Food packers often have to turn a line through a right angle to fit a room. They need a sanitary corner conveyor that takes cartons and trays from one machine, carries them round a right-hand bend and hands them to the next, with the same end still leading. It is hosed down every shift and taken apart for soaking every week, by cleaners, not fitters.

About 60 are built a year. It is a mid-priced product: hygiene comes first, then cost. The maker is a food-machinery builder with its own fabrication, machining and assembly. Outside suppliers offer castings, mouldings, extrusions, finishing, drives, controls and conveying components.

The line's cabinet supplies 400 V three-phase through an inverter, with isolator and emergency stop. The neighbouring machines guard the two transfer ends. The floor takes half-inch anchors.

| Need | Target or limit |
|---|---|
| Packs | 100 to 400 mm long, up to 250 mm wide, up to 12 kg |
| Load on the conveyor | 50 kg |
| Speed | at least 18 m/min |
| Carrying ends, from the crossing of the two centre lines | infeed 2,500 mm, discharge 2,010 mm, each ±20 mm |
| Carrying height, set on site | 640 to 740 mm |
| Reach of the drive from the discharge's centre line | 550 mm at most |
| Mass | 200 kg at most |
| Temperature | runs at 5 °C, washed at 60 °C |
| Electrical parts | IP65 or better |
| Gap between facing plates bolted together | at least 10 mm, for rinsing |
| Cleaning | guide rails off without tools; all sliding supports out by hand once the conveyor is opened |
| End nips | out of reach from the sides, with guide rails on or off |

# The design

**Keeping the same end in front**

Two straight conveyors meeting at a corner are cheap, but a pack leaves the second one sideways. A fabric belt curve between two straight belts keeps the pack's heading, but needs three drives and two more transfers where a 100 mm pack can stall. One side-flexing modular belt does the whole route with one drive. I choose an open grid, because closed slats hold wash water.

The widest pack sets the belt. A 254 mm belt with 8 mm of each edge held down would leave about 238 mm, too little for a 250 mm pack. A 304.8 mm belt leaves a lane of 288 mm in the curve. A pack of 250 x 400 mm against the inner rail (radius 681) puts its outer corners at √(931² + 200²) = 952 mm. The outer rail is at 969, so 17 mm remains.

**How tight the corner can be**

The belt turns by closing up at its inner edge. On a centre radius of 825 mm its edges run at 672.6 and 977.4 mm, so the 25.4 mm pitch shrinks to 25.4 × 672.6 / 977.4 = 17.5 mm. That uses 7.9 of the 8 mm that the slotted hinge eyes allow, so the radius can hardly be smaller. The transfer points then fix the straights. The belt's ends come 2,495 and 2,015 mm from the crossing of the centre lines.

**Holding the belt down in the bend**

Guide rails could hold the belt's edges, but they come off for washing and the belt would then be free to lift. Instead, two channel-shaped tracks carry the edges, and their lips cover 8 mm of each. The inner wall takes the side load; the outer one stands 2 mm off. The rails above only guide packs. All these pieces are UHMW-PE, which slides on acetal wet or dry.

On the straights the belt slides on three strips, 12 x 38 mm. A strip alone would sag about 10 mm under a pack in the middle of the 540 mm infeed span. Each therefore lies on a 4 x 25 mm stainless bar: 118 N × 540³ / (48 × 193,000 × 5,208) = 0.4 mm, even with the whole pack on one strip.

**Supports that come out by hand**

Screws would need tools and leave crevices. I cut L-shaped slots in strips and tracks, so that each drops over necked cross bars and is pushed 15 mm along the travel. The belt's drag keeps the toes hooked. One slot per piece has a 13.7 mm throat that snaps over a 14 mm neck. The return tracks are split into two 44° halves. A whole outer one would be about 1,395 mm long and bow by 316 mm, too much to swing into a straight with 318 mm between its vees.

Five plastic rollers carry the return run on fixed shafts that drop into keyholes.

**Tension without a tensioner**

A spring or screw tensioner adds pull that the bend then multiplies, and more parts to clean. I let the belt hang in a loop about 100 mm deep behind the head. The return run stores 40 mm of belt. Cooling from 20 to 5 °C takes about 0.11 × 9 m × 15 K = 15 mm. In a 60 °C wash the loop deepens to an estimated 145 mm. It hangs from about 125 mm below the deck, so the belt's underside comes some 277 mm down. That is only 13 mm inside the 290 mm drive sides, and has to be measured hot. The tail bearings slide 6.5 mm each way, enough to take out one row.

**Pull and drive**

I design for 60 kg of goods. With 11 kg of belt on the carry run, friction is 71 × 9.81 × 0.15 = 104 N. The curve multiplies what precedes it by e^(0.15 × π/2) = 1.27. With the return run and loop I allow 200 N, or 15 N m at the 73.1 mm pitch radius.

A 0.37 kW motor and a 30:1 worm gearbox give 2.58 × 30 × 0.71 = 55 N m, or 750 N. The inverter trips at two thirds of that, 500 N, under half of the 1,100 N that the belt may take in a curve. Speed is 1,370 / 30 × 18 × 25.4 mm = 20.9 m/min.

The gearbox sits directly on the head shaft, which saves a chain and its guard. An in-line gearbox of the same depth, with a 200 mm motor behind it, would reach 588 mm from the centre line. Upright, the drive reaches 486 mm. Its plate takes the torque on three posts through rubber bushes, so the shaft alone places it.

**A frame with nowhere for water to sit**

Welded box tube is stiff, but a cracked weld lets water inside for good. I use open sides of 2.7 mm stainless 304, tied by round bars. Vees 15 mm deep stiffen the long straights. The sides have about 1.7 m² of sheet and weigh 36 kg; flat 6 mm plate would weigh 80 kg and push the machine past 200 kg. Each side has ten groups of wash slots. Splices, feet and drive plates stand on 13 mm spacers, bearings on 16 mm and legs on 32 mm.

Three stands have channel legs and slotted feet, which let the belt's top be set from 623 to 768 mm. Each foot has a 13.5 mm hole for a half-inch anchor.

**Nips at the two ends**

Rails cannot be the guards, since they lift off. Sheet cheeks stand 4.2 mm from the belt's edges and end 4 mm above the deck. The drive sides' vees sit 225 mm below the deck: 10 mm higher, they would pass 5 mm from the head cheeks' lower edge, too close for rinsing. The drive sides and head cheeks are slotted from below, so, once the belt is opened, the head drops out with its bearings after six bolts. A tongue on each drive plate fills the cheek's slot. At the tail, a plastic disc on the journal covers the take-up slot.

**Making sixty a year**

Sixty sets do not pay for moulds or press tools. Sides, legs, plates and cheeks are laser-cut and, where needed, bent; the curve's sides are rolled between straight ends. Long blanks are brushed before forming, because they do not fit the tumbler. Round bars and shafts are turned. Rails, strips and tracks are routed, so the slots in the straight strips have 3.5 mm corners; rollers and discs are turned. Curved tracks and rails are nested in plate, while the middle curve strip is bent from a straight one. Belt, sprockets, bearings, gearbox, motor, plugs and fasteners are bought.

**Order of assembly**

Weld the curve, the two beds of carrier bars, the stands and the drive plates' tongues; passivate. Bolt up the straights, splice them to the curve and add the stands. Build the head on the bench and lift it into its slots, then fit gearbox and motor. Pass the return tracks up through the straights, then add rollers, carry tracks and strips. Thread the belt, close it with a rod and seat the rails.

**Check against the brief**

- Packs: met for width and length in the curve, with 17 mm to spare. With all 12 kg on one strip, the straights sag 0.4 mm and the curve's middle strip, over its 298 mm end span, about 2 mm. Transfer of the 100 mm pack is to be tested with the neighbours' plates.
- Load: 200 N needed, 500 N available before the inverter trips; the friction is to be tested.
- Speed: met on the straights, 20.9 m/min against 18. On the bend's centre line that becomes 20.9 × 825 / 977.4 = 17.6 m/min, so the inverter must be set to 52 Hz.
- Carrying ends: met, 2,495 mm (±6.5 for take-up) and 2,015 mm.
- Height: met, 623 to 768 mm. The feet hold by the friction of two M8 bolts each, to be tested.
- Drive reach: met, 486 mm. The motor's flange also stands 50 mm past the belt's end, beside the next machine.
- Mass: estimated at 160 to 180 kg, to be weighed.
- Temperature: the belt's storage suffices by calculation; the hot wash is to be tested. The guide rails have room for only 20 K of warming, so they must be off before it.
- Electrical: met by the ratings bought, IP66 motor for the line's 400 V and IP67 plugs.
- Rinsing gap: 13 mm or more between frame plates, and 12 mm from the lower edge of the head cheeks to the sides' vees, but missed at the tail's journal discs, which nearly fill their gap, and at the motor's flange and the hollow shaft's cap, which sit tight on the gearbox. Question to the buyer: may the discs stay as nip guards, and the flange and cap with their seams sealed?
- Cleaning: rails lift off without tools. Supports come out by hand, those of the return run only if the roller guards still to come let them past; opening the belt takes a punch. The push, about 60 N, is to be tested.
- End nips: closed from the sides by design, to be tested with a probe.
- Cost: not costed; bought parts and shop hours must be priced before release.

The underside is open for washing, so a hand can reach the return rollers, and the belt can draw it in. Safety from below is missed. Each roller must get a fixed guard that keeps hands out of this nip; how it rinses clean and lets the rollers and return tracks out by hand has to be worked out. These guards are not in the model below yet, and they hold up its release.

I accept some weak spots. Changing the tail's sprockets means removing a tail side. The nested arcs still waste most of their plate, an estimated 48 kg for 12 kg of parts.

The choice of motor stays open. Its painted fins and fan cowl can hold soil beside the discharge, and hygiene comes first. A smooth washdown motor that keeps within the 550 mm reach has to be found.

design.py (build123d, millimetres) builds the pieces and their assembly, and ends with product, the parts list, where each made piece names the folder of its shop programs. Its other words: bodies: what moves as one, the first standing still; joins: how the copies of a body hold; joints: a tree, each at 0 in the pose drawn; after: joints that move first; holds_by: the pair that keeps a setting, or hand, or load; stops: copies that meet at the end of a range; couples: gears, screws, belts and cables; order: each copy with the way it comes from, and how far; show: about six seconds of the product at work; comes_out: pulls right out; along: threaded on before the wire is fixed; in_place: wound, tied or threaded where it sits; carries: the load of its use; yearly: how many are made in a year; spec: the ratings, loads, sizes and flows of such a product; turn: leaves its place by turning; drives: what moves each axis; tools: tool points with their payload; unit: two parts of one bought reducer or screw; harnesses: wires and cables with their ends, holds and runs, cut to length; fills: oil, gas, sand, potting or vacuum in a vessel, not drawn. Part 1 of 4:

FILE: design.py
"""Stainless washdown conveyor: one side-flexing modular belt through a 90 degree curve.

The origin is on the floor under the centre of the curve. The belt runs along +x, turns right and leaves along -y.
Pieces are placed from stations on the belt's centre line: x along the travel, y away from the curve's centre,
z = 0 at the top edge of the side frames, which is also the face that the belt slides on.
"""

import math

from build123d import *


# Layout
CURVE_R = 825  # belt centre line; its inner edge is at 2.2 belt widths
CURVE_ANGLE = 90
CURVE_LEAD = 105  # straight at each end of the curve section
INFEED_LEN = 1275
TAIL_LEN = 290
DRIVE_LEN = 1095
DECK_Z = 630  # floor to the top edge of the sides
HALF_W = 175  # centre line to the outer face of a side
TAIL_JOINT = -CURVE_LEAD - INFEED_LEN
TAIL_END = TAIL_JOINT - TAIL_LEN
INFEED_MID = TAIL_JOINT + INFEED_LEN / 2
DRIVE_END = CURVE_LEAD + DRIVE_LEN
TAIL_X = TAIL_END + 80
HEAD_X = DRIVE_END - 90
SEAM = 0.5  # each section ends this far short of a joint
MILLED_R = 3.5  # inside corners of the milled plastics

# Belt: flush-grid radius belt of 1 inch pitch
BELT_W, BELT_T, BELT_PITCH = 304.8, 13, 25.4
KNUCKLES, KNUCKLE_W, KNUCKLE_NOSE, KNUCKLE_BEVEL = 21, 5.8, 4.5, 3
KNUCKLE_PITCH = (BELT_W - KNUCKLE_W) / (KNUCKLES - 1)
SPINE_BACK, SPINE_FRONT, SPINE_T = 12.4, 13, 3.5  # the zigzag between the plain and the slotted eyes
HINGE_ROD_D, HINGE_ROD_LEN, HINGE_EYE, HINGE_SLIDE = 4.6, BELT_W - 3, 4.8, 8
ROD_LIP, ROD_LIP_GAP = 1.2, 4.3  # lips in the mouth of each edge eye
HEAD_WRAP, TAIL_WRAP, RETURN_SAG = 156, 176, 25  # a slack loop 100 deep; the return run stores 40 of belt, and 20 C of cooling take 17
BELT_START = 18  # where the first rod has come to rest, from the top of the tail
TAKE_UP = 6.5  # the tail bearings slide so far each way, which is one row of belt in all

# Shafts, and the belt maker's sprockets
TEETH, SPROCKET_R, SPROCKET_W = 18, 65.4, 20
PITCH_R = round(BELT_PITCH / 2 / math.sin(math.pi / TEETH), 1)
TOOTH_H, TOOTH_ROOT, TOOTH_TIP, TOOTH_W, TOOTH_CHAMFER, GULLET = 8, 6.4, 4, 6, 1, 4
SPROCKET_HUB_D, SPROCKET_HUB_W = 66, 38
WASH_HOLE_D, WASH_HOLE_R, WASH_HOLES = 18, 45, 6
SPROCKET_YS = [k * 8 * KNUCKLE_PITCH for k in (-1, 0, 1)]  # near the edges, which carry the pull out of the curve
SPROCKET_PLAY = (0.6, 0.2, 0.6)  # the middle one tracks the belt, the others float
SQUARE, SQUARE_CORNER_D, SQUARE_HALF, SQUARE_CHAMFER = 38.1, 50, 154, 2
SQUARE_BORE, SQUARE_BORE_R = SQUARE + 0.6, 4.2  # its corners clear the edges of the shaft's flats by 0.16
JOURNAL_D, JOURNAL_FIT, JOURNAL_CHAMFER, SHOULDER_R = 25, 0.02, 1, 2.5
ABUTMENT_D, ABUTMENT_R = 30, 0.8  # the head shaft's step behind its far bearing
CLIP_T, CLIP_B, CLIP_LUG, CLIP_GAP, CLIP_GROOVE_D, CLIP_GROOVE_W = 2, 5.1, 6.9, 6.3, 47, 2.15  # DIN 471 50 x 2
CLIP_YS = [y + s * (SPROCKET_HUB_W / 2 + play + CLIP_T / 2) for y, play in zip(SPROCKET_YS, SPROCKET_PLAY) for s in (-1, 1)]
KEY_W, KEY_H, KEY_LEN, KEY_DEPTH, KEY_HUB_DEPTH = 8, 7, 50, 4, 3.3  # DIN 6885 A
SHAFT_Z = BELT_T / 2 - PITCH_R

# Side frames: 12 gauge sheet
SHEET_T, SHEET_BEND_R = 2.7, 3
EDGE_BREAK = 0.3  # brushed onto the cut edges of the sides, legs and braces that are too long to tumble
TAIL_DEPTH, SIDE_DEPTH, DRIVE_DEPTH = 203, 185, 290
BEAD, INFEED_BEAD_Z, DRIVE_BEAD_Z = 15, -105, -225  # 90 degree stiffening vee; the drive sides' clears the head nip guards by 12
DRIP_LIP, SIDE_CORNER_R = 11, 4  # the lip is turned out by 45 degrees
PORT_LEN, PORT_H, PORT_PITCH, PORT_COUNT, PORT_Z = 150, 11, 17.5, 4, -45  # one group of wash slots
INFEED_BAY = 270
INFEED_PORTS = [INFEED_MID + k * INFEED_BAY for k in (-1.5, -0.5, 0.5, 1.5)]
DRIVE_PORTS = (370, 715)
CURVE_PORTS = [CURVE_ANGLE / 2 + a for a in (-38, -18.5, 18.5, 38)]
KEYHOLE_D, KEYHOLE_SEAT_D, KEYHOLE_RISE, SPARE_KEYHOLE_Z, DRIVE_SPARE_KEYHOLE = 23, 14.4, 16, -60, 545
TAB_W, TAB_H, TAB_R = 70, 25, 4  # they hold the straight rails, at 105 MPa under a push of 200 N
SHAFT_HOLE = 51  # round at the tail, a drop-out slot at the head

# Spacers between the sides
SPACER_D, SPACER_LEN, SPACER_CHAMFER = 20, 2 * (HALF_W - SHEET_T), 1
SPACER_ZS = (-25, -60)
TAIL_SPACERS = (TAIL_END + 180, TAIL_END + 230)
INFEED_SPACERS = [INFEED_MID + k * INFEED_BAY for k in (-2, 0, 2)]
DRIVE_SPACERS = (205, 605, 990)
CURVE_SPACERS = [CURVE_ANGLE / 2 + k * 18.5 for k in (-1.5, -0.5, 0.5, 1.5)]
RETURN_ARC, RETURN_OVERHANG = 44, 1.5  # degrees of each half of a return track, and past its end spacers
LOW_SPACERS = sorted(b for a in (RETURN_OVERHANG, CURVE_SPACERS[0], RETURN_ARC - RETURN_OVERHANG) for b in (a, CURVE_ANGLE - a))  # the middle two are behind the legs
LEAD_X = 50  # spacer, tab and return roller in each lead of the curve
NECK_D = 14  # grooves that seat the wear strips and the return shafts
LEAD_GROOVE_W = 16  # a track's straight ends swing aside as it is slid round the curve
PLUG_WELD_D = 8  # the curve's spacers are welded through the sides; the welds that fill these holes are left out
CURVE_POST_W, CURVE_POST_T, CURVE_POST_H, CURVE_POST_R = 20, 10, 60, 1  # flat bar on the spacers' ends: it backs the tracks and holds the curve's rails
CURVE_POST_Y = (SPACER_LEN - CURVE_POST_T) / 2
SADDLE_DEPTH, WELD_RELIEF = 5, 5  # a post's foot fits round its spacer, and a chamfer on the tracks clears its fillet of 3
TAP_DEPTH, TAP_DRILL_DEPTH = 20, 25

# Wear strips, curve tracks and return rollers
STRIP_W, STRIP_H, STRIP_YS, SEAT_PLAY = 12, 38, (-130, 0, 130), 0.4
GROOVE_W = STRIP_W + SEAT_PLAY
STRIP_NOSE, STRIP_CLEAR, LEAD_IN = 30, 70, 3  # a strip's nose is 17 clear of the teeth
SEAT_Z = SPACER_ZS[0] + NECK_D / 2  # floor of an upper spacer's groove
BAYONET_H, TOE_REACH = NECK_D + SEAT_PLAY, 8  # the toes reach past the middle of the spacers, hot or cold
BAYONET_TRAVEL = TOE_REACH + NECK_D / 2 + SEAT_PLAY
CATCH_D, CATCH_THROAT = 14.5, NECK_D - 0.3  # one toe of each strip springs over its spacer, under a push of about 60 N
TRACK_LEAD = CURVE_LEAD + 8  # the carry tracks close the gap under the curve's rails from end to end
TRACK_GAP, STRIP_GROWTH, TRACK_GROWTH = 16, 10, 6  # room to grow in wash water of 60 C
STRIP_ROOM, TRACK_ROOM = NECK_D / 2 + STRIP_GROWTH, NECK_D / 2 + TRACK_GROWTH
STRIP_GATE, TRACK_SLOT_LEN = 26, 56  # from a spacer to the far wall of a strip's slot, and the whole of a track's slot
CARRIER_H, CARRIER_TAIL, CARRIER_TIP = 25, 20, 135  # steel bars under the straight strips; their tips stop so far from the curve
TRACK_PLAY, TRACK_TAPER = 0.5, 2.5  # to the posts, and more toward a carry track's ends
TRACK_BACK = SPACER_LEN / 2 - CURVE_POST_T - TRACK_PLAY
LIP_Y, LIP_T = 144, 7  # the tracks' lips hold down 8 of each edge of the belt
FLARE_LEN, FLARE_Y = 90, 156  # a track's wall and lip start 1.4 behind the straight rail's face, and so does the curve's rail
RETURN_FLARE_LEN = 45  # these tracks have no straight leads
LIP_BEVEL_D, LIP_BEVEL_RUN = 16, (1 / 3, 4 / 3)  # lead-in under the lip, in lengths of the flare
LEDGE_BEVEL_Y, LEDGE_BEVEL_OUT = 150.5, 1  # the ledge's lead-in ends beside the wall in a cone, whose axis stands off the track's end
TRACK_WALLS = {-1: BELT_W / 2 + 0.2, 1: BELT_W / 2 + 2}  # the belt bears on the inner wall
BELT_ROOM = BELT_T + 2
TRACK_TOP = BELT_ROOM + LIP_T
ROLLER_D, ROLLER_HUB_D, ROLLER_TREAD, ROLLER_BORE, ROLLER_CHAMFER, ROLLER_Z = 64, 32, 40, 21, 1.5, -155
ROLLER_LEN = SPACER_LEN - 2.8  # it grows by 2.5 in wash water of 60 C
ROLLER_PORT_LEN, ROLLER_PORT_W, ROLLER_PORT_YS = 70, 12, [y / 2 for y in STRIP_YS[::2]]  # the bore is flushed through them
RETURN_Z = ROLLER_Z + ROLLER_D / 2
LOW_SPACER_Z = RETURN_Z + SPACER_ZS[0]  # carry and return tracks have the same section
KEYHOLE_Z = ROLLER_Z + (KEYHOLE_SEAT_D - NECK_D) / 2
INFEED_ROLLERS = [INFEED_MID + k * INFEED_BAY for k in (-1, 1)]
DRIVE_ROLLER = DRIVE_SPACERS[0]
RETURN_SHAFT_LEN, RETURN_SHAFT_CHAMFER = 2 * HALF_W + 16, 2
RETURN_NECK_W, RETURN_NECK_Y = SHEET_T + 2 * SEAT_PLAY, HALF_W - SHEET_T / 2

# Guide rails
RAIL_W, RAIL_UP, RAIL_DOWN, RAIL_OUT, RAIL_OVERHANG = 25.4, 50, 30, 180, 11
RAIL_EDGE_R, RAIL_CORNER_R, RAIL_SLOT_W, RAIL_SLOT_R = 3, 5, 3.2, 40
CURVE_RAIL_H, CURVE_RAIL_CORNER_R, CURVE_TAB_W = 70, 8, 30  # it lies on the tabs, its face flush with the track's lip
LIP_REBATE_Y, LIP_REBATE_Z = 163, TRACK_TOP + TRACK_PLAY
CURVE_RAIL_LEAD = TRACK_LEAD
RAIL_GAP, RAIL_GROWTH = 4, 5  # room for 20 C warmer or colder; the rails are lifted off for washing
REBATE_DEPTH = RAIL_OUT - HALF_W + (SHEET_T + RAIL_SLOT_W) / 2
RAIL_SLOT_RUN, RAIL_SLOT_Z = TAB_W - 2 * TAB_R, TAB_H + 1 - RAIL_SLOT_R
LOCATING_NOTCH_W, SPACER_NOTCH_W, END_NOTCH_W, END_NOTCH_Z = SPACER_D + 1, SPACER_D + 2 * RAIL_GROWTH, 54, -RAIL_DOWN - 5
CURVE_SLOT_RUN, CURVE_SLOT_W = CURVE_POST_W + 6, CURVE_POST_T + 1.5
CURVE_SLOT_TOP = SPACER_ZS[0] + SPACER_D / 2 + CURVE_POST_H + 2

# Splices and stands
STANDOFF_D, STANDOFF_LEN, STANDOFF_CHAMFER = 16, 13, 0.5
PLATE_T, PLATE_BEND_R = 4, 5
SPLICE_W, SPLICE_H, SPLICE_PEAK, SPLICE_PITCH, SPLICE_ZS = 76, 168, 10, 48, (SPACER_ZS[0], -165)
SPLICE_Z = sum(SPLICE_ZS) / 2
SPLICE_HOLES = [(s * SPLICE_PITCH / 2, z) for s in (-1, 1) for z in SPLICE_ZS]
SPLICE_CORNER_R, SPLICE_PEAK_R = 8, 6
WINDOW_W, WINDOW_H, WINDOW_R = 35, 105, 4
LEG_W, LEG_D, LEG_TOP, LEG_LEN, LEG_TOP_R, LEG_FOOT_R = 89, 32, -5, 590, 22, 8
LEG_STANDOFF_D, LEG_STANDOFF_LEN = 20, 32
DRIVE_STAND_X = 900
FOOT_W, FOOT_D, FOOT_H, FOOT_CORNER_R, FOOT_FLANGE_Z, FOOT_RELIEF = 54, 25, 295, 15, 17, 6
FOOT_TAB, ANCHOR_D, ANCHOR_Y = 48, 13.5, 28  # takes a 1/2 inch floor anchor
FOOT_BOLT_ZS = (LEG_TOP - LEG_LEN + 15, LEG_TOP - LEG_LEN + 100)
FOOT_DOWN, FOOT_UP = 125, 20
BRACE_H, BRACE_Z, BRACE_LEN = 89, -440, 2 * (HALF_W + LEG_STANDOFF_LEN)

# Nip guards: cheeks that close the belt's loop beside the sprockets, 4 from its edge and 120 or more past the teeth
NIP_R, NIP_CORNER_R, NIP_SHAFT_HOLE, NIP_SPACER_HOLE = 75, 4, ABUTMENT_D + 6, SPACER_D + 4
NIP_LEN, NIP_TOP, NIP_BOTTOM, HEAD_NIP_SLOPE = 195, 4, DRIVE_BEAD_Z + 20, 180 - HEAD_WRAP  # they stand above the deck, and so guard with the rails off
NIP_RECESS, NIP_RECESS_PLAY = 6, 4  # in the straight rails, over the guards
NIP_Y = SPACER_LEN / 2 - STANDOFF_LEN  # their outer faces
NIP_SPACER_LEN = 2 * (NIP_Y - SHEET_T)
FILLER_W, FILLER_DROP, FILLER_TIP_R, FILLER_KEY_HOLE = NIP_SHAFT_HOLE - 6, 90, 1, 8  # a tongue on each drive plate fills the head guard's drop-out slot
FILLER_REACH = HALF_W + STANDOFF_LEN - NIP_SPACER_LEN / 2  # from the drive plate to the guard's inner face
JOURNAL_SHIELD_D, JOURNAL_SHIELD_BORE, JOURNAL_SHIELD_W = 68, 25.5, 12  # it rides on the journal and covers the tail guard's slot over the whole take-up

# Flange bearings: two-bolt 205 size (UCFL205 frame), polymer housing
BEARING_LEN, BEARING_W, BEARING_BOLTS, BEARING_FLANGE, BEARING_HUB = 130, 68, 99, 14, 27
BEARING_MID, BEARING_SEAT_D, OUTER_RING_W, INNER_RING_CHAMFER = 16, 52, 17, 1
INNER_RING_D, INNER_RING_LEN, INNER_RING_SHORT, SET_SCREW_Z, SET_SCREW_ANGLES = 33.7, 34.1, 14.3, 30.8, (30, 150)
BEARING_TILT, BEARING_SPACER_D, BEARING_SPACER_LEN = 42, 20, 16
BEARING_HOLES = [(s * BEARING_BOLTS / 2 * math.cos(math.radians(BEARING_TILT)), -s * BEARING_BOLTS / 2 * math.sin(math.radians(BEARING_TILT))) for s in (-1, 1)]
BEARING_HUB_DS, BEARING_EDGE_R = (64.6, 63.4), 1.5
CAP_D, CAP_END_D, CAP_H, CAP_WALL, CAP_EDGE_R = 61, 52, 28, 2, 2.5

# Drop-out plates and motor mount, from the head shaft's axis
DRIVE_PLATE_T, MOTOR_PLATE_T, PLATE_CORNER_R, PLATE_SHAFT_HOLE = 8, 6, 12, 40
PLATE_FRONT, PLATE_TOP, PLATE_BOTTOM, PLATE_BEVEL_W, PLATE_BEVEL_H = 70, 62, -195, 38, 45
TOP_BOLT, LOW_BOLTS = (0, 50), [(s * 48, -105) for s in (-1, 1)]
PLATE_BOLTS = [*LOW_BOLTS, TOP_BOLT]
POST_X, POST_Z, POST_D, POST_LEN, POST_PIN_D, POST_PIN_LEN = -70, -50, 20, 80, 12, 14
POSTS = ((POST_X, 0), (POST_X, POST_Z), (0, POST_Z))
BUSH_D, BUSH_LEN, BUSH_FLANGE_D, BUSH_FLANGE_T, BUSH_GRIP = 20, 10, 25, 2, 0.4  # the gearmotor hangs on the shaft, and the posts take its torque through rubber
BUSH_FLOAT = 2  # off the posts' shoulders, so that the shaft alone places the gearmotor
MOTOR_PLATE_BACK, MOTOR_PLATE_BOTTOM = -88, -66
MOTOR_PLATE_NOSE = [(45, MOTOR_PLATE_BOTTOM), (105, -50), (90, 0), (90 - PLATE_TOP, PLATE_TOP)]
GUARD_D, GUARD_BORE, GUARD_RIM_D, GUARD_RIM, GUARD_SOCKET_D, GUARD_SOCKET, GUARD_CHAMFER = 60, 52, 72, 10, 64.4, 5, 0.5  # sleeve over the shaft
GUARD_END_PLAY, GUARD_HOLE = 0.7, GUARD_D + 1.5
GUARD_PORT_D, GUARD_PORT_Z, GUARD_PORTS = 6, SET_SCREW_Z - BEARING_HUB, (*SET_SCREW_ANGLES, 270 - BEARING_TILT)  # two for the set screws' key, and a drain
EARTH_STUD = (POST_X, -80)  # bonds the frame to the motor
DRIVE_PLATE_Y = STANDOFF_LEN + DRIVE_PLATE_T  # outer faces, from the side
MOTOR_PLATE_Y = DRIVE_PLATE_Y + POST_LEN + BUSH_FLOAT + BUSH_FLANGE_T + MOTOR_PLATE_T

# Worm gearbox 050 with an IEC 71 B5 input
GEAR_RATIO, GEAR_EFFICIENCY, GEAR_CENTRES = 30, 0.71, 50
GEAR_BACK, GEAR_FRONT, GEAR_HALF_H, GEAR_BODY_W, GEAR_BARREL_D, GEAR_EDGE_R = -60, 84, 60, 74, 110, 6
GEAR_FOOT_W, GEAR_FOOT_T, GEAR_FOOT_HOLES, GEAR_WEB_W = 85, 7, (70, 80), 44
GEAR_RIB_W, GEAR_RIB_LEN, GEAR_RIB_T, GEAR_RIB_ZS = 92, 24, 4, (-56, -40, 32, 48)
OIL_BOSS_D, OIL_BOSS_H, OIL_PLUG_FLATS, OIL_PLUG_H, OIL_PLUG_Z = 38, 1.5, 14, 5, -6
GEAR_FACE, GEAR_HUB_LEN, GEAR_HUB_D, GEAR_SPIGOT_D, GEAR_PCD, GEAR_TAP = 43.5, 92, 40, 70, 85, 12
GEAR_FACE_D, GEAR_BOSS_D = 80, 18
GEAR_STANDOFF_D = 14  # the four stand close round the spigot
GEAR_CAP_D, GEAR_CAP_H, GEAR_CAP_T, GEAR_CAP_FLANGE, GEAR_CAP_R = 60, 19, 2.5, 5, 3  # over the shaft's end
WHEEL_D, WHEEL_W, WHEEL_HUB_D, WORM_D, WORM_LEN, QUILL_D, WORM_END = 76, 22, 50, 23.6, 44, 28, -54
OIL_ROOM_D, OIL_ROOM_W = 98, 48
ADAPTER_D, ADAPTER_SQUARE, ADAPTER_CORNER_R, ADAPTER_ZS, ADAPTER_EDGE_R, MOTOR_SEAT = 106, 112, 32, (54, 66), 2.5, 104
GEAR_Y = HALF_W + MOTOR_PLATE_Y + STANDOFF_LEN + GEAR_FACE
GEAR_HOLES = [(sx * GEAR_PCD / math.sqrt(8), sz * GEAR_PCD / math.sqrt(8)) for sx in (-1, 1) for sz in (-1, 1)]
TAIL_SHAFT_HALF = HALF_W + BEARING_SPACER_LEN + 40
ABUTMENT_Y, HUB_END_Y = HALF_W + DRIVE_PLATE_Y + BEARING_SPACER_LEN + BEARING_MID - INNER_RING_SHORT, GEAR_Y + GEAR_HUB_LEN / 2
DRAW_UP = 2  # the shaft ends so far inside the hub: the end bolt clamps hub, spacer and inner ring against the abutment with 9 kN
HEAD_SHAFT_NEAR, HEAD_SHAFT_FAR = -TAIL_SHAFT_HALF - DRIVE_PLATE_Y, HUB_END_Y - DRAW_UP
HUB_SPACER_D, HUB_SPACER_BORE, HUB_SPACER_LEN = 32, 25.2, HUB_END_Y - GEAR_HUB_LEN - INNER_RING_LEN - ABUTMENT_Y
END_WASHER_D, END_WASHER_T = 35, 6
UNIT_PLAY = 0.1  # between the fixed and the turning part of a bought unit

# Motor: IEC 71 B5, 0.37 kW; heights from its flange
MOTOR_RPM, MOTOR_TORQUE = 1370, 2.58
FLANGE_D, FLANGE_T, FLANGE_PCD, FLANGE_HOLE, FLANGE_SPIGOT_D, FLANGE_SPIGOT_H, FLANGE_RECESS, FLANGE_EDGE_R = 160, 8, 130, 10, 110, 3.5, 4, 2
MOTOR_SHAFT_D, MOTOR_SHAFT_LEN = 14, 30
MOTOR_KEY_W, MOTOR_KEY_LEN, MOTOR_KEY_PROUD, MOTOR_KEY_HUB_DEPTH = 5, 20, 2, 2.3  # DIN 6885 A
MOTOR_D, MOTOR_CORE_D, MOTOR_LEN, SHIELD_DS, SHIELD_ZS, BOLT_ROOM_D, BOLT_ROOM_H = 142, 116, 200, (126, 134), (32, 155), 24, 39
SHIELD_PAD_W, SHIELD_PAD_R, SHIELD_PAD_Z = 12, 70, 14  # cast on the flange's end shield
FINS, FIN_PITCH, FIN_T, FIN_Z, FIN_TAPER = 8, 11, 3, 40, 8  # side by side, on each of four faces
LUG_ZS, LUG_PITCH, LUG_W, LUG_H = (67, 112), 10, 9, 3.5  # in pairs on the outer fins, for the nuts of bolt-on feet
COWL_D, COWL_R, COWL_T, COWL_Z, COWL_SCREW_Z, COWL_GAP = 146, 16, 1, 138, 149, 0.2
GRILLE_DS, GRILLE_HOLE, GRILLE_PITCH, GRILLE_ROWS = (24, 88), 7, 9, 10
M4_BOSS_D, M4_TAP = 10, 10
BOND_ANGLE, BOND_R, BOND_Z = 160, 82, 22  # outer earth terminal
ROTOR_D, ROTOR_ZS, AIR_GAP = 62, (46, 121), 0.3
FAN_D, FAN_HUB_D, FAN_ZS, FAN_BLADES, FAN_BLADE_T = 118, 28, (162, 186), 7, 2.5

# Terminal box
BOX_W, BOX_R, BOX_Z, BOX_FLOOR, BOX_TOP, BOX_WALL, BOX_NECK_W, BOX_SCREW_PITCH = 88, 9, 70, 74, 130, 4, 64, 74
LID_H, LID_T, LID_LIP, LID_EDGE_R = 10, 3, 1, 2.5
GASKET_T, GASKET_SEAT, GASKET_STOP_D = 1.5, 1.2, 7
BOX_SCREWS = [(sx * BOX_SCREW_PITCH / 2, BOX_Z + sz * BOX_SCREW_PITCH / 2) for sx in (-1, 1) for sz in (-1, 1)]
INLET_Y, ENTRY_PITCH, ENTRY_D, KNOCKOUT_H = 104, 30, 20, 1.5  # two M20 x 1.5 entries, one left shut
INLET_Z = BOX_Z + ENTRY_PITCH / 2
INLET_FLATS, INLET_HEX_H, INLET_THREAD, INLET_BODY_D, INLET_BODY_H = 24, 6, 7, 18, 14
PLUG_D, PLUG_H, PLUG_CUP_D, PLUG_CUP, PINS, PIN_H = 12, 26, 8.2, 9, 4, 7  # M12 male
POWER_PINS, SIGNAL_PINS = (1.5, 5.8), (1, 5)  # diameter and circle, S-coded and A-coded
DUST_CAP_D, DUST_CAP_H, DUST_CAP_R, DUST_CAP_TAP = 24, 18, 3, 13
STUD_PITCH, STUD_XS, STUD_H, BOARD_H, BOARD_R, LINK_W = 15, (-8, -23), 8, 10, 3, 9  # U1 V1 W1, and the star point
STUD_ZS = [BOX_Z + k * STUD_PITCH for k in (1, 0, -1)]
THERMOSTAT_D, THERMOSTAT_H, THERMOSTAT_AT = 9, 5, (25, 46, BOX_Z + 29)  # on the winding
BLOCK_LEN, BLOCK_W, BLOCK_H, BLOCK_PITCH, BLOCK_ENTRY, BLOCK_X, BLOCK_BUTTON = 16, 11, 22, 5, 17, 0, (4, 3, 2)  # its terminals
EARTH_SCREW, RING_LUG_T = (-8, BOX_Z - 31), 1

# Fasteners: across flats, head height, nut height, clearance hole, tap drill
HEX = {4: (7, 2.8, 3.2, 4.5, 3.3), 8: (13, 5.3, 6.8, 9, 6.8), 10: (16, 6.4, 8.4, 11, 8.5)}
M4_HOLE, M8_HOLE, M10_HOLE, M8_DRILL, M10_DRILL = HEX[4][3], HEX[8][3], HEX[10][3], HEX[8][4], HEX[10][4]
M4, M8, M10 = 4, 8, 10
WASHER_T = {8: 1.6, 10: 2}
SAFETY_WASHER_D, SAFETY_WASHER_T = 13, 0.8  # M8, ribbed and conical, drawn pressed flat
FLANGE_NUT_FLATS, FLANGE_NUT_H, FLANGE_NUT_D, FLANGE_NUT_RIM = 15, 10, 21.8, 1.5  # DIN 6923 M10; its teeth are left off
LOCK_NUT_H, LOCK_NUT_COLLAR_D, LOCK_NUT_EDGE_R = 9.2, 12.2, 0.9  # ISO 7040 M8
LOCK_WASHER_D, LOCK_WASHER_BORE, LOCK_WASHER_T, LOCK_WASHER_SPLIT = 7.6, 4.4, 0.9, 0.3  # DIN 127 B M4
SET_SCREW_D, SET_SCREW_LEN, SET_SCREW_KEY, SET_SCREW_SOCKET = 6, 5, 3, 2
PAN_D, PAN_H, PAN_R, PAN_CROSS = 8, 3.1, 1.6, (4.2, 1, 3.6)  # ISO 7045 M4
FLAT_HEAD_D, FLAT_HEAD_KEY, FLAT_HEAD_SOCKET, COUNTERSINK_D = 17.92, 5, 3, 18  # ISO 10642 M8

NEAR, FAR = -1, 1
SIDES = (NEAR, FAR)
LOW = (Align.CENTER, Align.CENTER, Align.MIN)
HIGH = (Align.CENTER, Align.CENTER, Align.MAX)


# ---------------------------------------------------------------- stations and shared sketches


def station(angle=0, run=0):
    """The centre line at an angle round the curve, and so far along its tangent."""
    return Rot(0, 0, -angle) * Pos(run, CURVE_R, DECK_Z)


def infeed(x):
    return station(0, x)


def outfeed(x):
    return station(CURVE_ANGLE, x)


def facing(side, x=0, z=0, out=0):
    """A place so far out from a side's outer face, with its z pointing outward."""
    return Pos(x, side * (HALF_W + out), z) * Rot(-90 * side, 0, 0)


def upright(side, out=0):
    """The place of an upright piece whose back is at y = 0 and whose front looks to -y."""
    return Rot(0, 0, 90 + 90 * side) * Pos(0, -HALF_W - out, 0)


def elevation(x=0, y=0):
    """The side view, for a piece whose origin is at station x; it extrudes toward -y."""
    return Plane(origin=(-x, y, 0), x_dir=(1, 0, 0), z_dir=(0, -1, 0))


def radial(angle, run=0, y=0, travel=1):
    """The side view at a station, for a piece whose origin is the curve's centre; its x points along the carry run (1) or the return run (-1)."""
    return Plane(Rot(0, 0, -angle) * Pos(run, CURVE_R + y, 0) * Rot(90, 90 - 90 * travel, 0))


def folded(points, thickness, radius):
    """The section of a sheet folded at the given points of its middle line."""
    with BuildSketch(mode=Mode.PRIVATE) as section:
        with BuildLine():
            FilletPolyline(*points, radius=radius + thickness / 2)
        trace(line_width=thickness)
    return section.sketch


def cut_edges(sheet):
    """The cut edges on both faces of a sheet piece, less those of the holes that bolts cover."""
    faces_at = {}
    for face in sheet.faces():
        for edge in face.edges():
            faces_at.setdefault(edge, []).append(face)
    skins, edges = list(sheet.faces().sort_by(SortBy.AREA)[-2:]), []
    for skin in skins:
        for edge in skin.wires().filter_by(lambda rim: not math.isclose(rim.length, math.pi * M8_HOLE, abs_tol=0.1)).edges():
            beyond = next(face for face in faces_at[edge] if face != skin)
            if beyond.normal_at(edge @ 0.5).get_angle(skin.normal_at(edge @ 0.5)) > 45:
                edges.append(edge)
            elif beyond not in skins:  # the sheet runs on round a bend
                skins.append(beyond)
    return edges


def brushed(sheet, edge_break):
    """A sheet piece with its cut edges broken; with no break, it is the piece as the laser cuts it."""
    with BuildPart(mode=Mode.PRIVATE) as piece:
        add(sheet)
        if edge_break:
            chamfer(cut_edges(piece.part), edge_break)
    return piece.part


def keyhole():
    with BuildSketch(mode=Mode.PRIVATE) as hole:
        with Locations((0, KEYHOLE_RISE / 2)):
            SlotCenterToCenter(KEYHOLE_RISE, KEYHOLE_SEAT_D, rotation=90)
        with Locations((0, KEYHOLE_RISE)):
            Circle(KEYHOLE_D / 2)
    return hole.sketch


def wash_port():
    with BuildSketch(mode=Mode.PRIVATE) as slots:
        with GridLocations(0, PORT_PITCH, 1, PORT_COUNT):
            SlotOverall(PORT_LEN, PORT_H)
    return slots.sketch


def notch(width, length=60):
    """A round-topped notch about the origin, open downward."""
    with BuildSketch(mode=Mode.PRIVATE) as cut:
        with Locations((0, -length / 2)):
            SlotCenterToCenter(length, width, rotation=90)
    return cut.sketch


def round_curve(section, lead=0, arc=CURVE_ANGLE):
    """A section (y from the centre line, z) carried back round the curve from its end, and along a lead at each end."""
    start = Plane.YZ.shift_origin((0, CURVE_R, 0)) * section
    with BuildPart(mode=Mode.PRIVATE) as bar:
        revolve(Rot(0, 0, -CURVE_ANGLE) * start, Axis.Z, arc)
        if lead:
            extrude(start, lead, dir=(-1, 0, 0))
            extrude(Rot(0, 0, -CURVE_ANGLE) * start, lead, dir=(0, -1, 0))
    return bar.part


def curve_plan(side, face, back, lead, taper=0, flare=()):
    """The plan of a piece that lies between face and back round the curve; flare gives the corners of its face in the entry lead."""
    with BuildSketch(mode=Mode.PRIVATE) as plan:
        with BuildLine():
            front = CenterArc((0, 0), CURVE_R + side * face, 90, -CURVE_ANGLE)
            rear = CenterArc((0, 0), CURVE_R + side * back, 90, -CURVE_ANGLE)
            for end, (angle, way) in enumerate(CURVE_ENDS):
                corners = [*(flare if flare and way < 0 else [(lead, face)]), (lead, back - taper)]
                Polyline(front @ end, *[(Rot(0, 0, -angle) * Pos(way * run, CURVE_R + side * y)).position for run, y in corners], rear @ end)
        make_face()
    return plan.sketch


def tapped_m8():
    """A blind M8 hole from z = 0 downward."""
    with BuildPart(mode=Mode.PRIVATE) as hole:
        Cylinder(M8 / 2, TAP_DEPTH, align=HIGH)
        Cylinder(M8_DRILL / 2, TAP_DRILL_DEPTH, align=HIGH)
    return hole.part


LEAD_STATIONS = [(0, -LEAD_X), (CURVE_ANGLE, LEAD_X)]
UPPER_STATIONS = [LEAD_STATIONS[0], *((a, 0) for a in CURVE_SPACERS), LEAD_STATIONS[1]]
LOWER_STATIONS = [(a, 0) for a in LOW_SPACERS]
LEAD_TIES = [(s, SPACER_ZS[0]) for s in LEAD_STATIONS]  # a welded spacer's station and height
CURVE_TIES = [(s, z) for row, z in ((UPPER_STATIONS[1:-1], SPACER_ZS[0]), (LOWER_STATIONS, LOW_SPACER_Z)) for s in row]
CURVE_POSTS = [(s, side) for side in SIDES for s in UPPER_STATIONS]
CURVE_ENDS = ((0, -1), (CURVE_ANGLE, 1))  # the angle of each end, and the way out of the curve
RETURN_TURNS = (0, CURVE_ANGLE - RETURN_ARC)  # the half next to the drive, turned back so far, is the half next to the infeed

# A track's ends, its straight leads, the belt's way along it, the angle of the spacer that catches it, and the stations of those that it hooks under
CARRY_RUN = (CURVE_ENDS, TRACK_LEAD, 1, CURVE_ANGLE / 2, UPPER_STATIONS)
RETURN_RUN = (((RETURN_TURNS[1], -1), CURVE_ENDS[1]), 0, -1, LOW_SPACERS[-1], [(a, 0) for a in (LOW_SPACERS[-3], LOW_SPACERS[1] + RETURN_TURNS[1], LOW_SPACERS[-2])])


# ---------------------------------------------------------------- side frames


def straight_side(start, end, depth, spacers, tab_xs, ports=(), keyholes=(), joints=(), bead_z=None, lip=False):
    """A near side from station start to end; its origin is on the top edge of the outer face, at start."""
    mid = SHEET_T / 2
    line = [(mid, TAB_H)]
    if bead_z:
        line += [(mid, bead_z + BEAD), (mid + BEAD, bead_z), (mid, bead_z - BEAD)]
    line += [(mid, DRIP_LIP - depth), (mid - DRIP_LIP, -depth)] if lip else [(mid, -depth)]
    first, last = start + SEAM * (start in joints), end - SEAM * (end in joints)
    with BuildPart(mode=Mode.PRIVATE) as side:
        extrude(Plane.YZ.offset(first - start) * folded(line, SHEET_T, SHEET_BEND_R), last - first, dir=(1, 0, 0))
        with BuildSketch(elevation(start)):  # down to the deck between the tabs
            with Locations((start, 0)):
                Rectangle(end - start, TAB_H, align=Align.MIN)
            with Locations([(x, 0) for x in tab_xs]):
                RectangleRounded(TAB_W, 2 * TAB_H, TAB_R, mode=Mode.SUBTRACT)
        extrude(amount=2 * SHEET_T, both=True, mode=Mode.SUBTRACT)
        with BuildSketch(elevation(start)):
            with Locations([(x, z) for x in spacers for z in SPACER_ZS]):
                Circle(M8_HOLE / 2)
            with Locations([(j + x, z) for j in joints for x, z in SPLICE_HOLES if start < j + x < end]):
                Circle(M8_HOLE / 2)
            for x in ports:
                with Locations((x, PORT_Z)):
                    add(wash_port())
            for place in keyholes:
                with Locations(place):
                    add(keyhole())
        extrude(amount=-SHEET_T, mode=Mode.SUBTRACT)
    return side.part


def free_corners(side, end):
    """The corners of a side's drip lip, and the top corner at its free end."""
    corners = side.edges().filter_by(lambda edge: math.isclose(edge.length, SHEET_T, abs_tol=0.001))
    return [*corners.group_by(Axis.Z)[0], corners.group_by(Axis.X)[end].sort_by(Axis.Z)[-1]]


def make_infeed_side(edge_break=EDGE_BREAK):
    keyholes = [(x, z) for x in INFEED_ROLLERS for z in (SPARE_KEYHOLE_Z, KEYHOLE_Z)]
    joints = (TAIL_JOINT, -CURVE_LEAD)
    return brushed(straight_side(*joints, SIDE_DEPTH, INFEED_SPACERS, INFEED_SPACERS, INFEED_PORTS, keyholes, joints, INFEED_BEAD_Z), edge_break)


def make_tail_side_near():
    with BuildPart() as side:
        add(straight_side(TAIL_END, TAIL_JOINT, TAIL_DEPTH, TAIL_SPACERS, TAIL_SPACERS[:1], joints=(TAIL_JOINT,), lip=True))
        with BuildSketch(elevation(TAIL_END)):
            with Locations((TAIL_X, SHAFT_Z)):
                Circle(SHAFT_HOLE / 2)
                with Locations(BEARING_HOLES):  # UCFL205 frame
                    SlotCenterToCenter(2 * TAKE_UP, M10_HOLE)
        extrude(amount=-SHEET_T, mode=Mode.SUBTRACT)
        fillet(free_corners(side, 0), SIDE_CORNER_R)
    return side.part


def make_tail_side_far():
    return mirror(make_tail_side_near(), Plane.XZ)


def make_drive_side_near(edge_break=EDGE_BREAK):
    keyholes = [(DRIVE_ROLLER, KEYHOLE_Z), (DRIVE_SPARE_KEYHOLE, SPARE_KEYHOLE_Z)]
    with BuildPart() as side:
        add(straight_side(CURVE_LEAD, DRIVE_END, DRIVE_DEPTH, (*DRIVE_SPACERS, DRIVE_STAND_X), DRIVE_SPACERS, DRIVE_PORTS, keyholes, (CURVE_LEAD,), DRIVE_BEAD_Z, lip=True))
        with BuildSketch(elevation(CURVE_LEAD)):
            with Locations((HEAD_X, SHAFT_Z)):
                add(notch(SHAFT_HOLE, DRIVE_DEPTH))  # the head shaft drops out through it
                with Locations(TOP_BOLT, *LOW_BOLTS):
                    Circle(M8_HOLE / 2)
        extrude(amount=2 * BEAD, both=True, mode=Mode.SUBTRACT)
        fillet(free_corners(side, -1), SIDE_CORNER_R)
    return brushed(side.part, edge_break)


def make_drive_side_far(edge_break=EDGE_BREAK):
    return mirror(make_drive_side_near(edge_break), Plane.XZ)


def curve_side(side):
    y = side * (HALF_W - SHEET_T / 2)
    with BuildSketch() as section:
        with Locations((y, BELT_ROOM)):
            Rectangle(SHEET_T, SIDE_DEPTH + BELT_ROOM, align=(Align.CENTER, Align.MAX))
    with BuildPart() as outline:  # the sheet up to the deck, and the tabs that carry the rail
        Box(4 * CURVE_R, 4 * CURVE_R, 2 * SIDE_DEPTH, align=HIGH)
        with BuildSketch(*[radial(*s, y) for s in UPPER_STATIONS]):
            RectangleRounded(CURVE_TAB_W, 2 * BELT_ROOM, TAB_R)
        extrude(amount=10, both=True)
    with BuildPart() as sheet:
        add(round_curve(section.sketch, CURVE_LEAD - SEAM))
        add(outline.part, mode=Mode.INTERSECT)
        half = math.degrees((PORT_LEN - PORT_H) / 2 / (CURVE_R + y))  # the wash slots are rolled with the sheet
        for angle in CURVE_PORTS:
            with BuildSketch(Plane(Rot(0, 0, -angle - half) * Pos(0, CURVE_R + y, PORT_Z) * Plane.YZ.location)):
                with GridLocations(0, PORT_PITCH, 1, PORT_COUNT):
                    Rectangle(2 * SHEET_T, PORT_H)
            revolve(axis=Axis.Z, revolution_arc=2 * half, mode=Mode.SUBTRACT)
        with BuildSketch(*[radial(a + s * half, 0, y) for a in CURVE_PORTS for s in SIDES]):
            with Locations((0, PORT_Z)):
                with GridLocations(0, PORT_PITCH, 1, PORT_COUNT):
                    Circle(PORT_H / 2)
        with BuildSketch(radial(0, -LEAD_X, y), radial(CURVE_ANGLE, LEAD_X, y)):
            with Locations((0, KEYHOLE_Z)):
                add(keyhole())
        for stations, z in ((UPPER_STATIONS, SPACER_ZS[0]), (LOWER_STATIONS, LOW_SPACER_Z)):
            with BuildSketch(*[radial(*s, y) for s in stations]):
                with Locations((0, z)):
                    Circle(PLUG_WELD_D / 2)
        splice = CURVE_LEAD - SPLICE_PITCH / 2
        with BuildSketch(radial(0, -splice, y), radial(CURVE_ANGLE, splice, y)):
            with Locations([(0, z) for z in SPLICE_ZS]):
                Circle(M8_HOLE / 2)
        with BuildSketch(radial(CURVE_ANGLE / 2, 0, y)):
            with Locations([(0, z) for z in SPACER_ZS]):
                Circle(M8_HOLE / 2)
        extrude(amount=10, both=True, mode=Mode.SUBTRACT)
    return sheet.part


def make_curve_side_inner(edge_break=EDGE_BREAK):
    return brushed(curve_side(NEAR), edge_break)


def make_curve_side_outer(edge_break=EDGE_BREAK):
    return brushed(curve_side(FAR), edge_break)  # ports and keyholes as on the inner side


def make_splice_plate():
    w, h = SPLICE_W / 2, SPLICE_H / 2
    with BuildPart() as plate:
        with BuildSketch(elevation()):
            with Locations((0, SPLICE_Z)):
                RectangleRounded(SPLICE_W, SPLICE_H, SPLICE_CORNER_R)
                Polygon((-w / 2, -h), (0, -h - SPLICE_PEAK), (w / 2, -h), (w / 2, h), (0, h + SPLICE_PEAK), (-w / 2, h), align=None)
                RectangleRounded(WINDOW_W, WINDOW_H, WINDOW_R, mode=Mode.SUBTRACT)
            with Locations(SPLICE_HOLES):
                Circle(M8_HOLE / 2, mode=Mode.SUBTRACT)
        extrude(amount=PLATE_T)
        peaks = plate.edges().filter_by(Axis.Y).sort_by(Axis.Z)
        fillet([peaks[0], peaks[-1]], SPLICE_PEAK_R)
    return plate.part


# ---------------------------------------------------------------- spacers and stand-offs


def spacer_bar(diameter, length, grooves=(), tapped=True, groove_w=GROOVE_W):
    """A round bar along z about its middle."""
    with BuildPart() as bar:
        Cylinder(diameter / 2, length)
        chamfer(bar.edges().filter_by(GeomType.CIRCLE), SPACER_CHAMFER)
        for z in grooves:
            with Locations((0, 0, z)):
                Cylinder(diameter, groove_w, mode=Mode.SUBTRACT)
                Cylinder(NECK_D / 2, groove_w)
        if tapped:
            with Locations(Pos(0, 0, length / 2), Rot(180, 0, 0) * Pos(0, 0, length / 2)):
                add(tapped_m8(), mode=Mode.SUBTRACT)
    return bar.part


def make_carry_spacer():
    return spacer_bar(SPACER_D, SPACER_LEN, STRIP_YS)


def make_frame_spacer():
    return spacer_bar(SPACER_D, SPACER_LEN)


def make_curve_spacer():
    return spacer_bar(SPACER_D, SPACER_LEN, STRIP_YS, tapped=False)


def make_lead_spacer():
    return spacer_bar(SPACER_D, SPACER_LEN, STRIP_YS, tapped=False, groove_w=LEAD_GROOVE_W)


def make_curve_post():
    """Its origin is on top of the spacer, in the saddle."""
    with BuildPart() as post:
        with BuildSketch(Plane.XY.offset(-SADDLE_DEPTH)):
            RectangleRounded(CURVE_POST_W, CURVE_POST_T, CURVE_POST_R)
        extrude(amount=SADDLE_DEPTH + CURVE_POST_H)
        with Locations(elevation()), Locations((0, -SPACER_D / 2)):
            Hole(SPACER_D / 2)
    return post.part


def make_guard_spacer():
    return spacer_bar(SPACER_D, NIP_SPACER_LEN)


def make_head_spacer():
    return spacer_bar(SPACER_D, NIP_SPACER_LEN, STRIP_YS)


def make_motor_post():
    with BuildPart() as post:
        Cylinder(POST_D / 2, POST_LEN, align=LOW)
        Cylinder(POST_PIN_D / 2, POST_LEN + POST_PIN_LEN, align=LOW)
        rims = post.edges().filter_by(GeomType.CIRCLE).sort_by(Axis.Z)
        chamfer([rims[0], rims[-1]], SPACER_CHAMFER)
        with Locations(Rot(180, 0, 0)):
            add(tapped_m8(), mode=Mode.SUBTRACT)
    return post.part


def ring(outer, bore, length):
    with BuildPart() as part:
        Cylinder(outer / 2, length, align=LOW)
        Hole(bore / 2)
    return part.part


def sleeve(outer, bore, length):
    with BuildPart() as part:
        Cylinder(outer / 2, length, align=LOW)
        chamfer(part.edges().filter_by(GeomType.CIRCLE), STANDOFF_CHAMFER)
        Hole(bore / 2)
    return part.part


def make_standoff():
    return sleeve(STANDOFF_D, M8_HOLE, STANDOFF_LEN)


def make_leg_standoff():
    return sleeve(LEG_STANDOFF_D, M8_HOLE, LEG_STANDOFF_LEN)


def make_gearbox_standoff():
    return sleeve(GEAR_STANDOFF_D, M8_HOLE, STANDOFF_LEN)


def make_bearing_spacer():
    return sleeve(BEARING_SPACER_D, M10_HOLE, BEARING_SPACER_LEN)


def make_hub_spacer():
    return sleeve(HUB_SPACER_D, HUB_SPACER_BORE, HUB_SPACER_LEN)


# ---------------------------------------------------------------- stands


def channel(width, depth, bottom, top, bottom_r, top_r):
    """An upright channel with its back at y = 0, open toward -y, the corners of its flanges rounded."""
    x, y = (width - PLATE_T) / 2, -PLATE_T / 2
    with BuildPart(mode=Mode.PRIVATE) as part:
        extrude(Plane.XY.offset(bottom) * folded([(-x, -depth), (-x, y), (x, y), (x, -depth)], PLATE_T, PLATE_BEND_R), top - bottom, dir=(0, 0, 1))
        for end, radius in ((0, bottom_r), (-1, top_r)):
            fillet(part.edges().filter_by(Axis.X).group_by(Axis.Y)[0].group_by(Axis.Z)[end], radius)
    return part.part


def leg(holes, window=False):
    with BuildPart() as part:
        add(channel(LEG_W, LEG_D, LEG_TOP - LEG_LEN, LEG_TOP, LEG_FOOT_R, LEG_TOP_R))
        with BuildSketch(elevation()):
            with Locations(*holes, *[(0, z) for z in FOOT_BOLT_ZS]):
                Circle(M8_HOLE / 2)
            if window:
                with Locations((0, SPLICE_Z)):
                    RectangleRounded(WINDOW_W, WINDOW_H, WINDOW_R)
        extrude(amount=PLATE_T, mode=Mode.SUBTRACT)
    return part.part


def make_leg(edge_break=EDGE_BREAK):
    return brushed(leg([(0, z) for z in SPACER_ZS]), edge_break)


def make_splice_leg(edge_break=EDGE_BREAK):
    return brushed(leg(SPLICE_HOLES, window=True), edge_break)  # it also joins the tail section to the infeed

def make_foot():
    mid, relief, neck = PLATE_T / 2, FOOT_FLANGE_Z - FOOT_RELIEF, FOOT_W - 2 * (PLATE_T + PLATE_BEND_R)
    low, high = DECK_Z + FOOT_BOLT_ZS[0] - FOOT_UP, DECK_Z + FOOT_BOLT_ZS[1] + FOOT_DOWN
    with BuildPart() as foot:
        extrude(Plane.YZ * folded([(-mid, relief), (-mid, mid), (-FOOT_TAB, mid)], PLATE_T, PLATE_BEND_R), FOOT_W / 2, both=True)
        fillet(foot.edges().filter_by(Axis.Z).group_by(Axis.Y)[0], FOOT_W / 2 - 2)
        with BuildSketch(elevation()):  # the neck between the bend reliefs
            with Locations((0, relief + FOOT_RELIEF / 2)):
                Rectangle(neck, FOOT_RELIEF)
                with GridLocations(neck, 0, 2, 1):
                    Circle(FOOT_RELIEF / 2, mode=Mode.SUBTRACT)
        extrude(amount=PLATE_T)
        add(channel(FOOT_W, FOOT_D, FOOT_FLANGE_Z, FOOT_H, FOOT_CORNER_R, FOOT_CORNER_R))
        with BuildSketch(elevation()):
            with Locations((0, (low + high) / 2)):
                SlotOverall(high - low + M8, M8_HOLE, rotation=90)
        extrude(amount=PLATE_T, mode=Mode.SUBTRACT)
        with Locations((0, -ANCHOR_Y)):
            Cylinder(ANCHOR_D / 2, PLATE_T, align=LOW, mode=Mode.SUBTRACT)
    return foot.part


def make_brace(edge_break=EDGE_BREAK):
    line = [(0, BRACE_H / 2), (0, BEAD), (-BEAD, 0), (0, -BEAD), (0, -BRACE_H / 2)]
    with BuildPart() as brace:
        extrude(Plane.XZ * folded(line, SHEET_T, SHEET_BEND_R), BRACE_LEN / 2, both=True)
    return brushed(brace.part, edge_break)


# ---------------------------------------------------------------- guide rails


# Stations of a straight rail's open and closed end, of its tabs, of the spacer that locates it, and of its notches over other spacers and nuts
INFEED_RAIL = (-CURVE_RAIL_LEAD - RAIL_GAP, TAIL_END - RAIL_OVERHANG, (TAIL_SPACERS[0], *INFEED_SPACERS), INFEED_SPACERS[-1],
               [*((x, SPACER_ZS[0]) for x in (*TAIL_SPACERS, TAIL_JOINT - SPLICE_PITCH / 2, TAIL_JOINT + SPLICE_PITCH / 2, *INFEED_SPACERS[:-1])),
                *((TAIL_X + BEARING_HOLES[0][0] + s * TAKE_UP, SHAFT_Z + BEARING_HOLES[0][1]) for s in SIDES)])
DRIVE_RAIL = (CURVE_RAIL_LEAD + RAIL_GAP, DRIVE_END + RAIL_OVERHANG, DRIVE_SPACERS, DRIVE_SPACERS[0],
              [*((x, SPACER_ZS[0]) for x in (*DRIVE_SPACERS[1:], DRIVE_STAND_X)), (HEAD_X + TOP_BOLT[0], SHAFT_Z + TOP_BOLT[1])])


def straight_rail(open_end, closed_end, tabs, locator, notches, shaft, guard):
    """A near rail; its origin is on the outer face at deck height, at the end that the belt passes first."""
    start, length = min(open_end, closed_end), abs(closed_end - open_end)
    with BuildPart() as rail:
        with BuildSketch(elevation(start)):
            with Locations((start, -RAIL_DOWN)):
                RectangleRounded(length, RAIL_UP + RAIL_DOWN, RAIL_CORNER_R, align=Align.MIN)
        extrude(amount=-RAIL_W)
        fillet(rail.faces().filter_by(Axis.Y).edges(), RAIL_EDGE_R)
        with BuildSketch(elevation(start)):  # the rebate that sits on the side's top edge
            with Locations((open_end, 0)):
                RectangleRounded(2 * (length - RAIL_OVERHANG + RAIL_GROWTH), 2 * RAIL_DOWN, MILLED_R, align=(Align.CENTER, Align.MAX))
        extrude(amount=-REBATE_DEPTH, mode=Mode.SUBTRACT)
        with BuildSketch(elevation(start, REBATE_DEPTH)):  # sawn pockets for the tabs
            with Locations([(x, RAIL_SLOT_Z) for x in tabs]):
                SlotCenterToCenter(RAIL_SLOT_RUN, 2 * RAIL_SLOT_R)
        extrude(amount=RAIL_SLOT_W, mode=Mode.SUBTRACT)
        with BuildSketch(elevation(start)):  # notches over the spacers and nuts
            with Locations(notches):
                add(notch(SPACER_NOTCH_W))
            with Locations((locator, SPACER_ZS[0])):
                add(notch(LOCATING_NOTCH_W))
            with Locations((open_end, END_NOTCH_Z)):
                add(notch(END_NOTCH_W))
        extrude(amount=-RAIL_W, mode=Mode.SUBTRACT)
        with BuildSketch(elevation(start, RAIL_W)):  # recess over the nip guard
            with Locations((shaft, SHAFT_Z)):
                add(guard)
            offset(amount=NIP_RECESS_PLAY)
        extrude(amount=NIP_RECESS, mode=Mode.SUBTRACT)
    return rail.part


def make_infeed_rail_near():
    return straight_rail(*INFEED_RAIL, TAIL_X, nip_guard_outline())


def make_infeed_rail_far():
    return mirror(make_infeed_rail_near(), Plane.XZ)


def make_drive_rail_near():
    return straight_rail(*DRIVE_RAIL, HEAD_X, head_nip_outline())


def make_drive_rail_far():
    return mirror(make_drive_rail_near(), Plane.XZ)


def curve_rail_plan(side):
    return curve_plan(side, LIP_Y, RAIL_OUT, CURVE_RAIL_LEAD, flare=[(CURVE_RAIL_LEAD - FLARE_LEN, LIP_Y), (CURVE_RAIL_LEAD, FLARE_Y)])


def curve_rail(side):
    top, corner, width = BELT_ROOM + CURVE_RAIL_H, CURVE_RAIL_CORNER_R, RAIL_OUT - LIP_Y
    with BuildSketch() as rebate:
        Rectangle(2 * LIP_REBATE_Y, 2 * LIP_REBATE_Z)
    with BuildPart() as rail:
        extrude(Plane.XY.offset(BELT_ROOM) * curve_rail_plan(side), CURVE_RAIL_H, dir=(0, 0, 1))
        fillet(rail.edges().group_by(Axis.Z)[-1].sort_by(SortBy.LENGTH)[2:], RAIL_EDGE_R)
        for angle, way in CURVE_ENDS:  # rounded top corners
            with BuildSketch(radial(angle, way * (CURVE_RAIL_LEAD - corner), side * LIP_REBATE_Y)):
                with Locations((way * corner, top)):
                    Rectangle(2 * corner, 2 * corner)
                with Locations((0, top - corner)):
                    Circle(corner, mode=Mode.SUBTRACT)
            extrude(amount=width, both=True, mode=Mode.SUBTRACT)
        add(round_curve(rebate.sketch, CURVE_RAIL_LEAD), mode=Mode.SUBTRACT)  # over the track's lip
        with BuildSketch():  # pockets for the posts
            with Locations([Rot(0, 0, -a) * Pos(run, CURVE_R + side * CURVE_POST_Y) for a, run in UPPER_STATIONS]):
                SlotCenterToCenter(CURVE_SLOT_RUN, CURVE_SLOT_W)
        extrude(amount=CURVE_SLOT_TOP, mode=Mode.SUBTRACT)
    return rail.part


def make_curve_rail_inner():
    return curve_rail(NEAR)


def make_curve_rail_outer():
    return curve_rail(FAR)


# ---------------------------------------------------------------- wear strips, tracks and return rollers


def bayonet(back, front, height=BAYONET_H, radius=0):
    """An L-shaped slot about an upper spacer. A strip is dropped on and pushed along the travel; the belt's drag keeps its toe under the spacer."""
    with BuildSketch(mode=Mode.PRIVATE) as slot:
        with Locations((front, SEAT_Z)):
            Rectangle(front - TOE_REACH, STRIP_H, align=Align.MAX)
            Rectangle(front + back, height, align=Align.MAX)
        if radius:
            ends = slot.vertices().group_by(Axis.X)
            fillet([ends[-1].sort_by(Axis.Y)[-1], *(ends[0] if back else ())], radius)
    return slot.sketch


def catch(front, radius=0):
    """The slot that locates a strip: a narrow throat, and a round seat behind it that takes the belt's drag."""
    with BuildSketch(mode=Mode.PRIVATE) as seat:
        add(bayonet(0, front, CATCH_THROAT, radius))
        with Locations((0, SPACER_ZS[0])):
            Circle(CATCH_D / 2)
    return seat.sketch
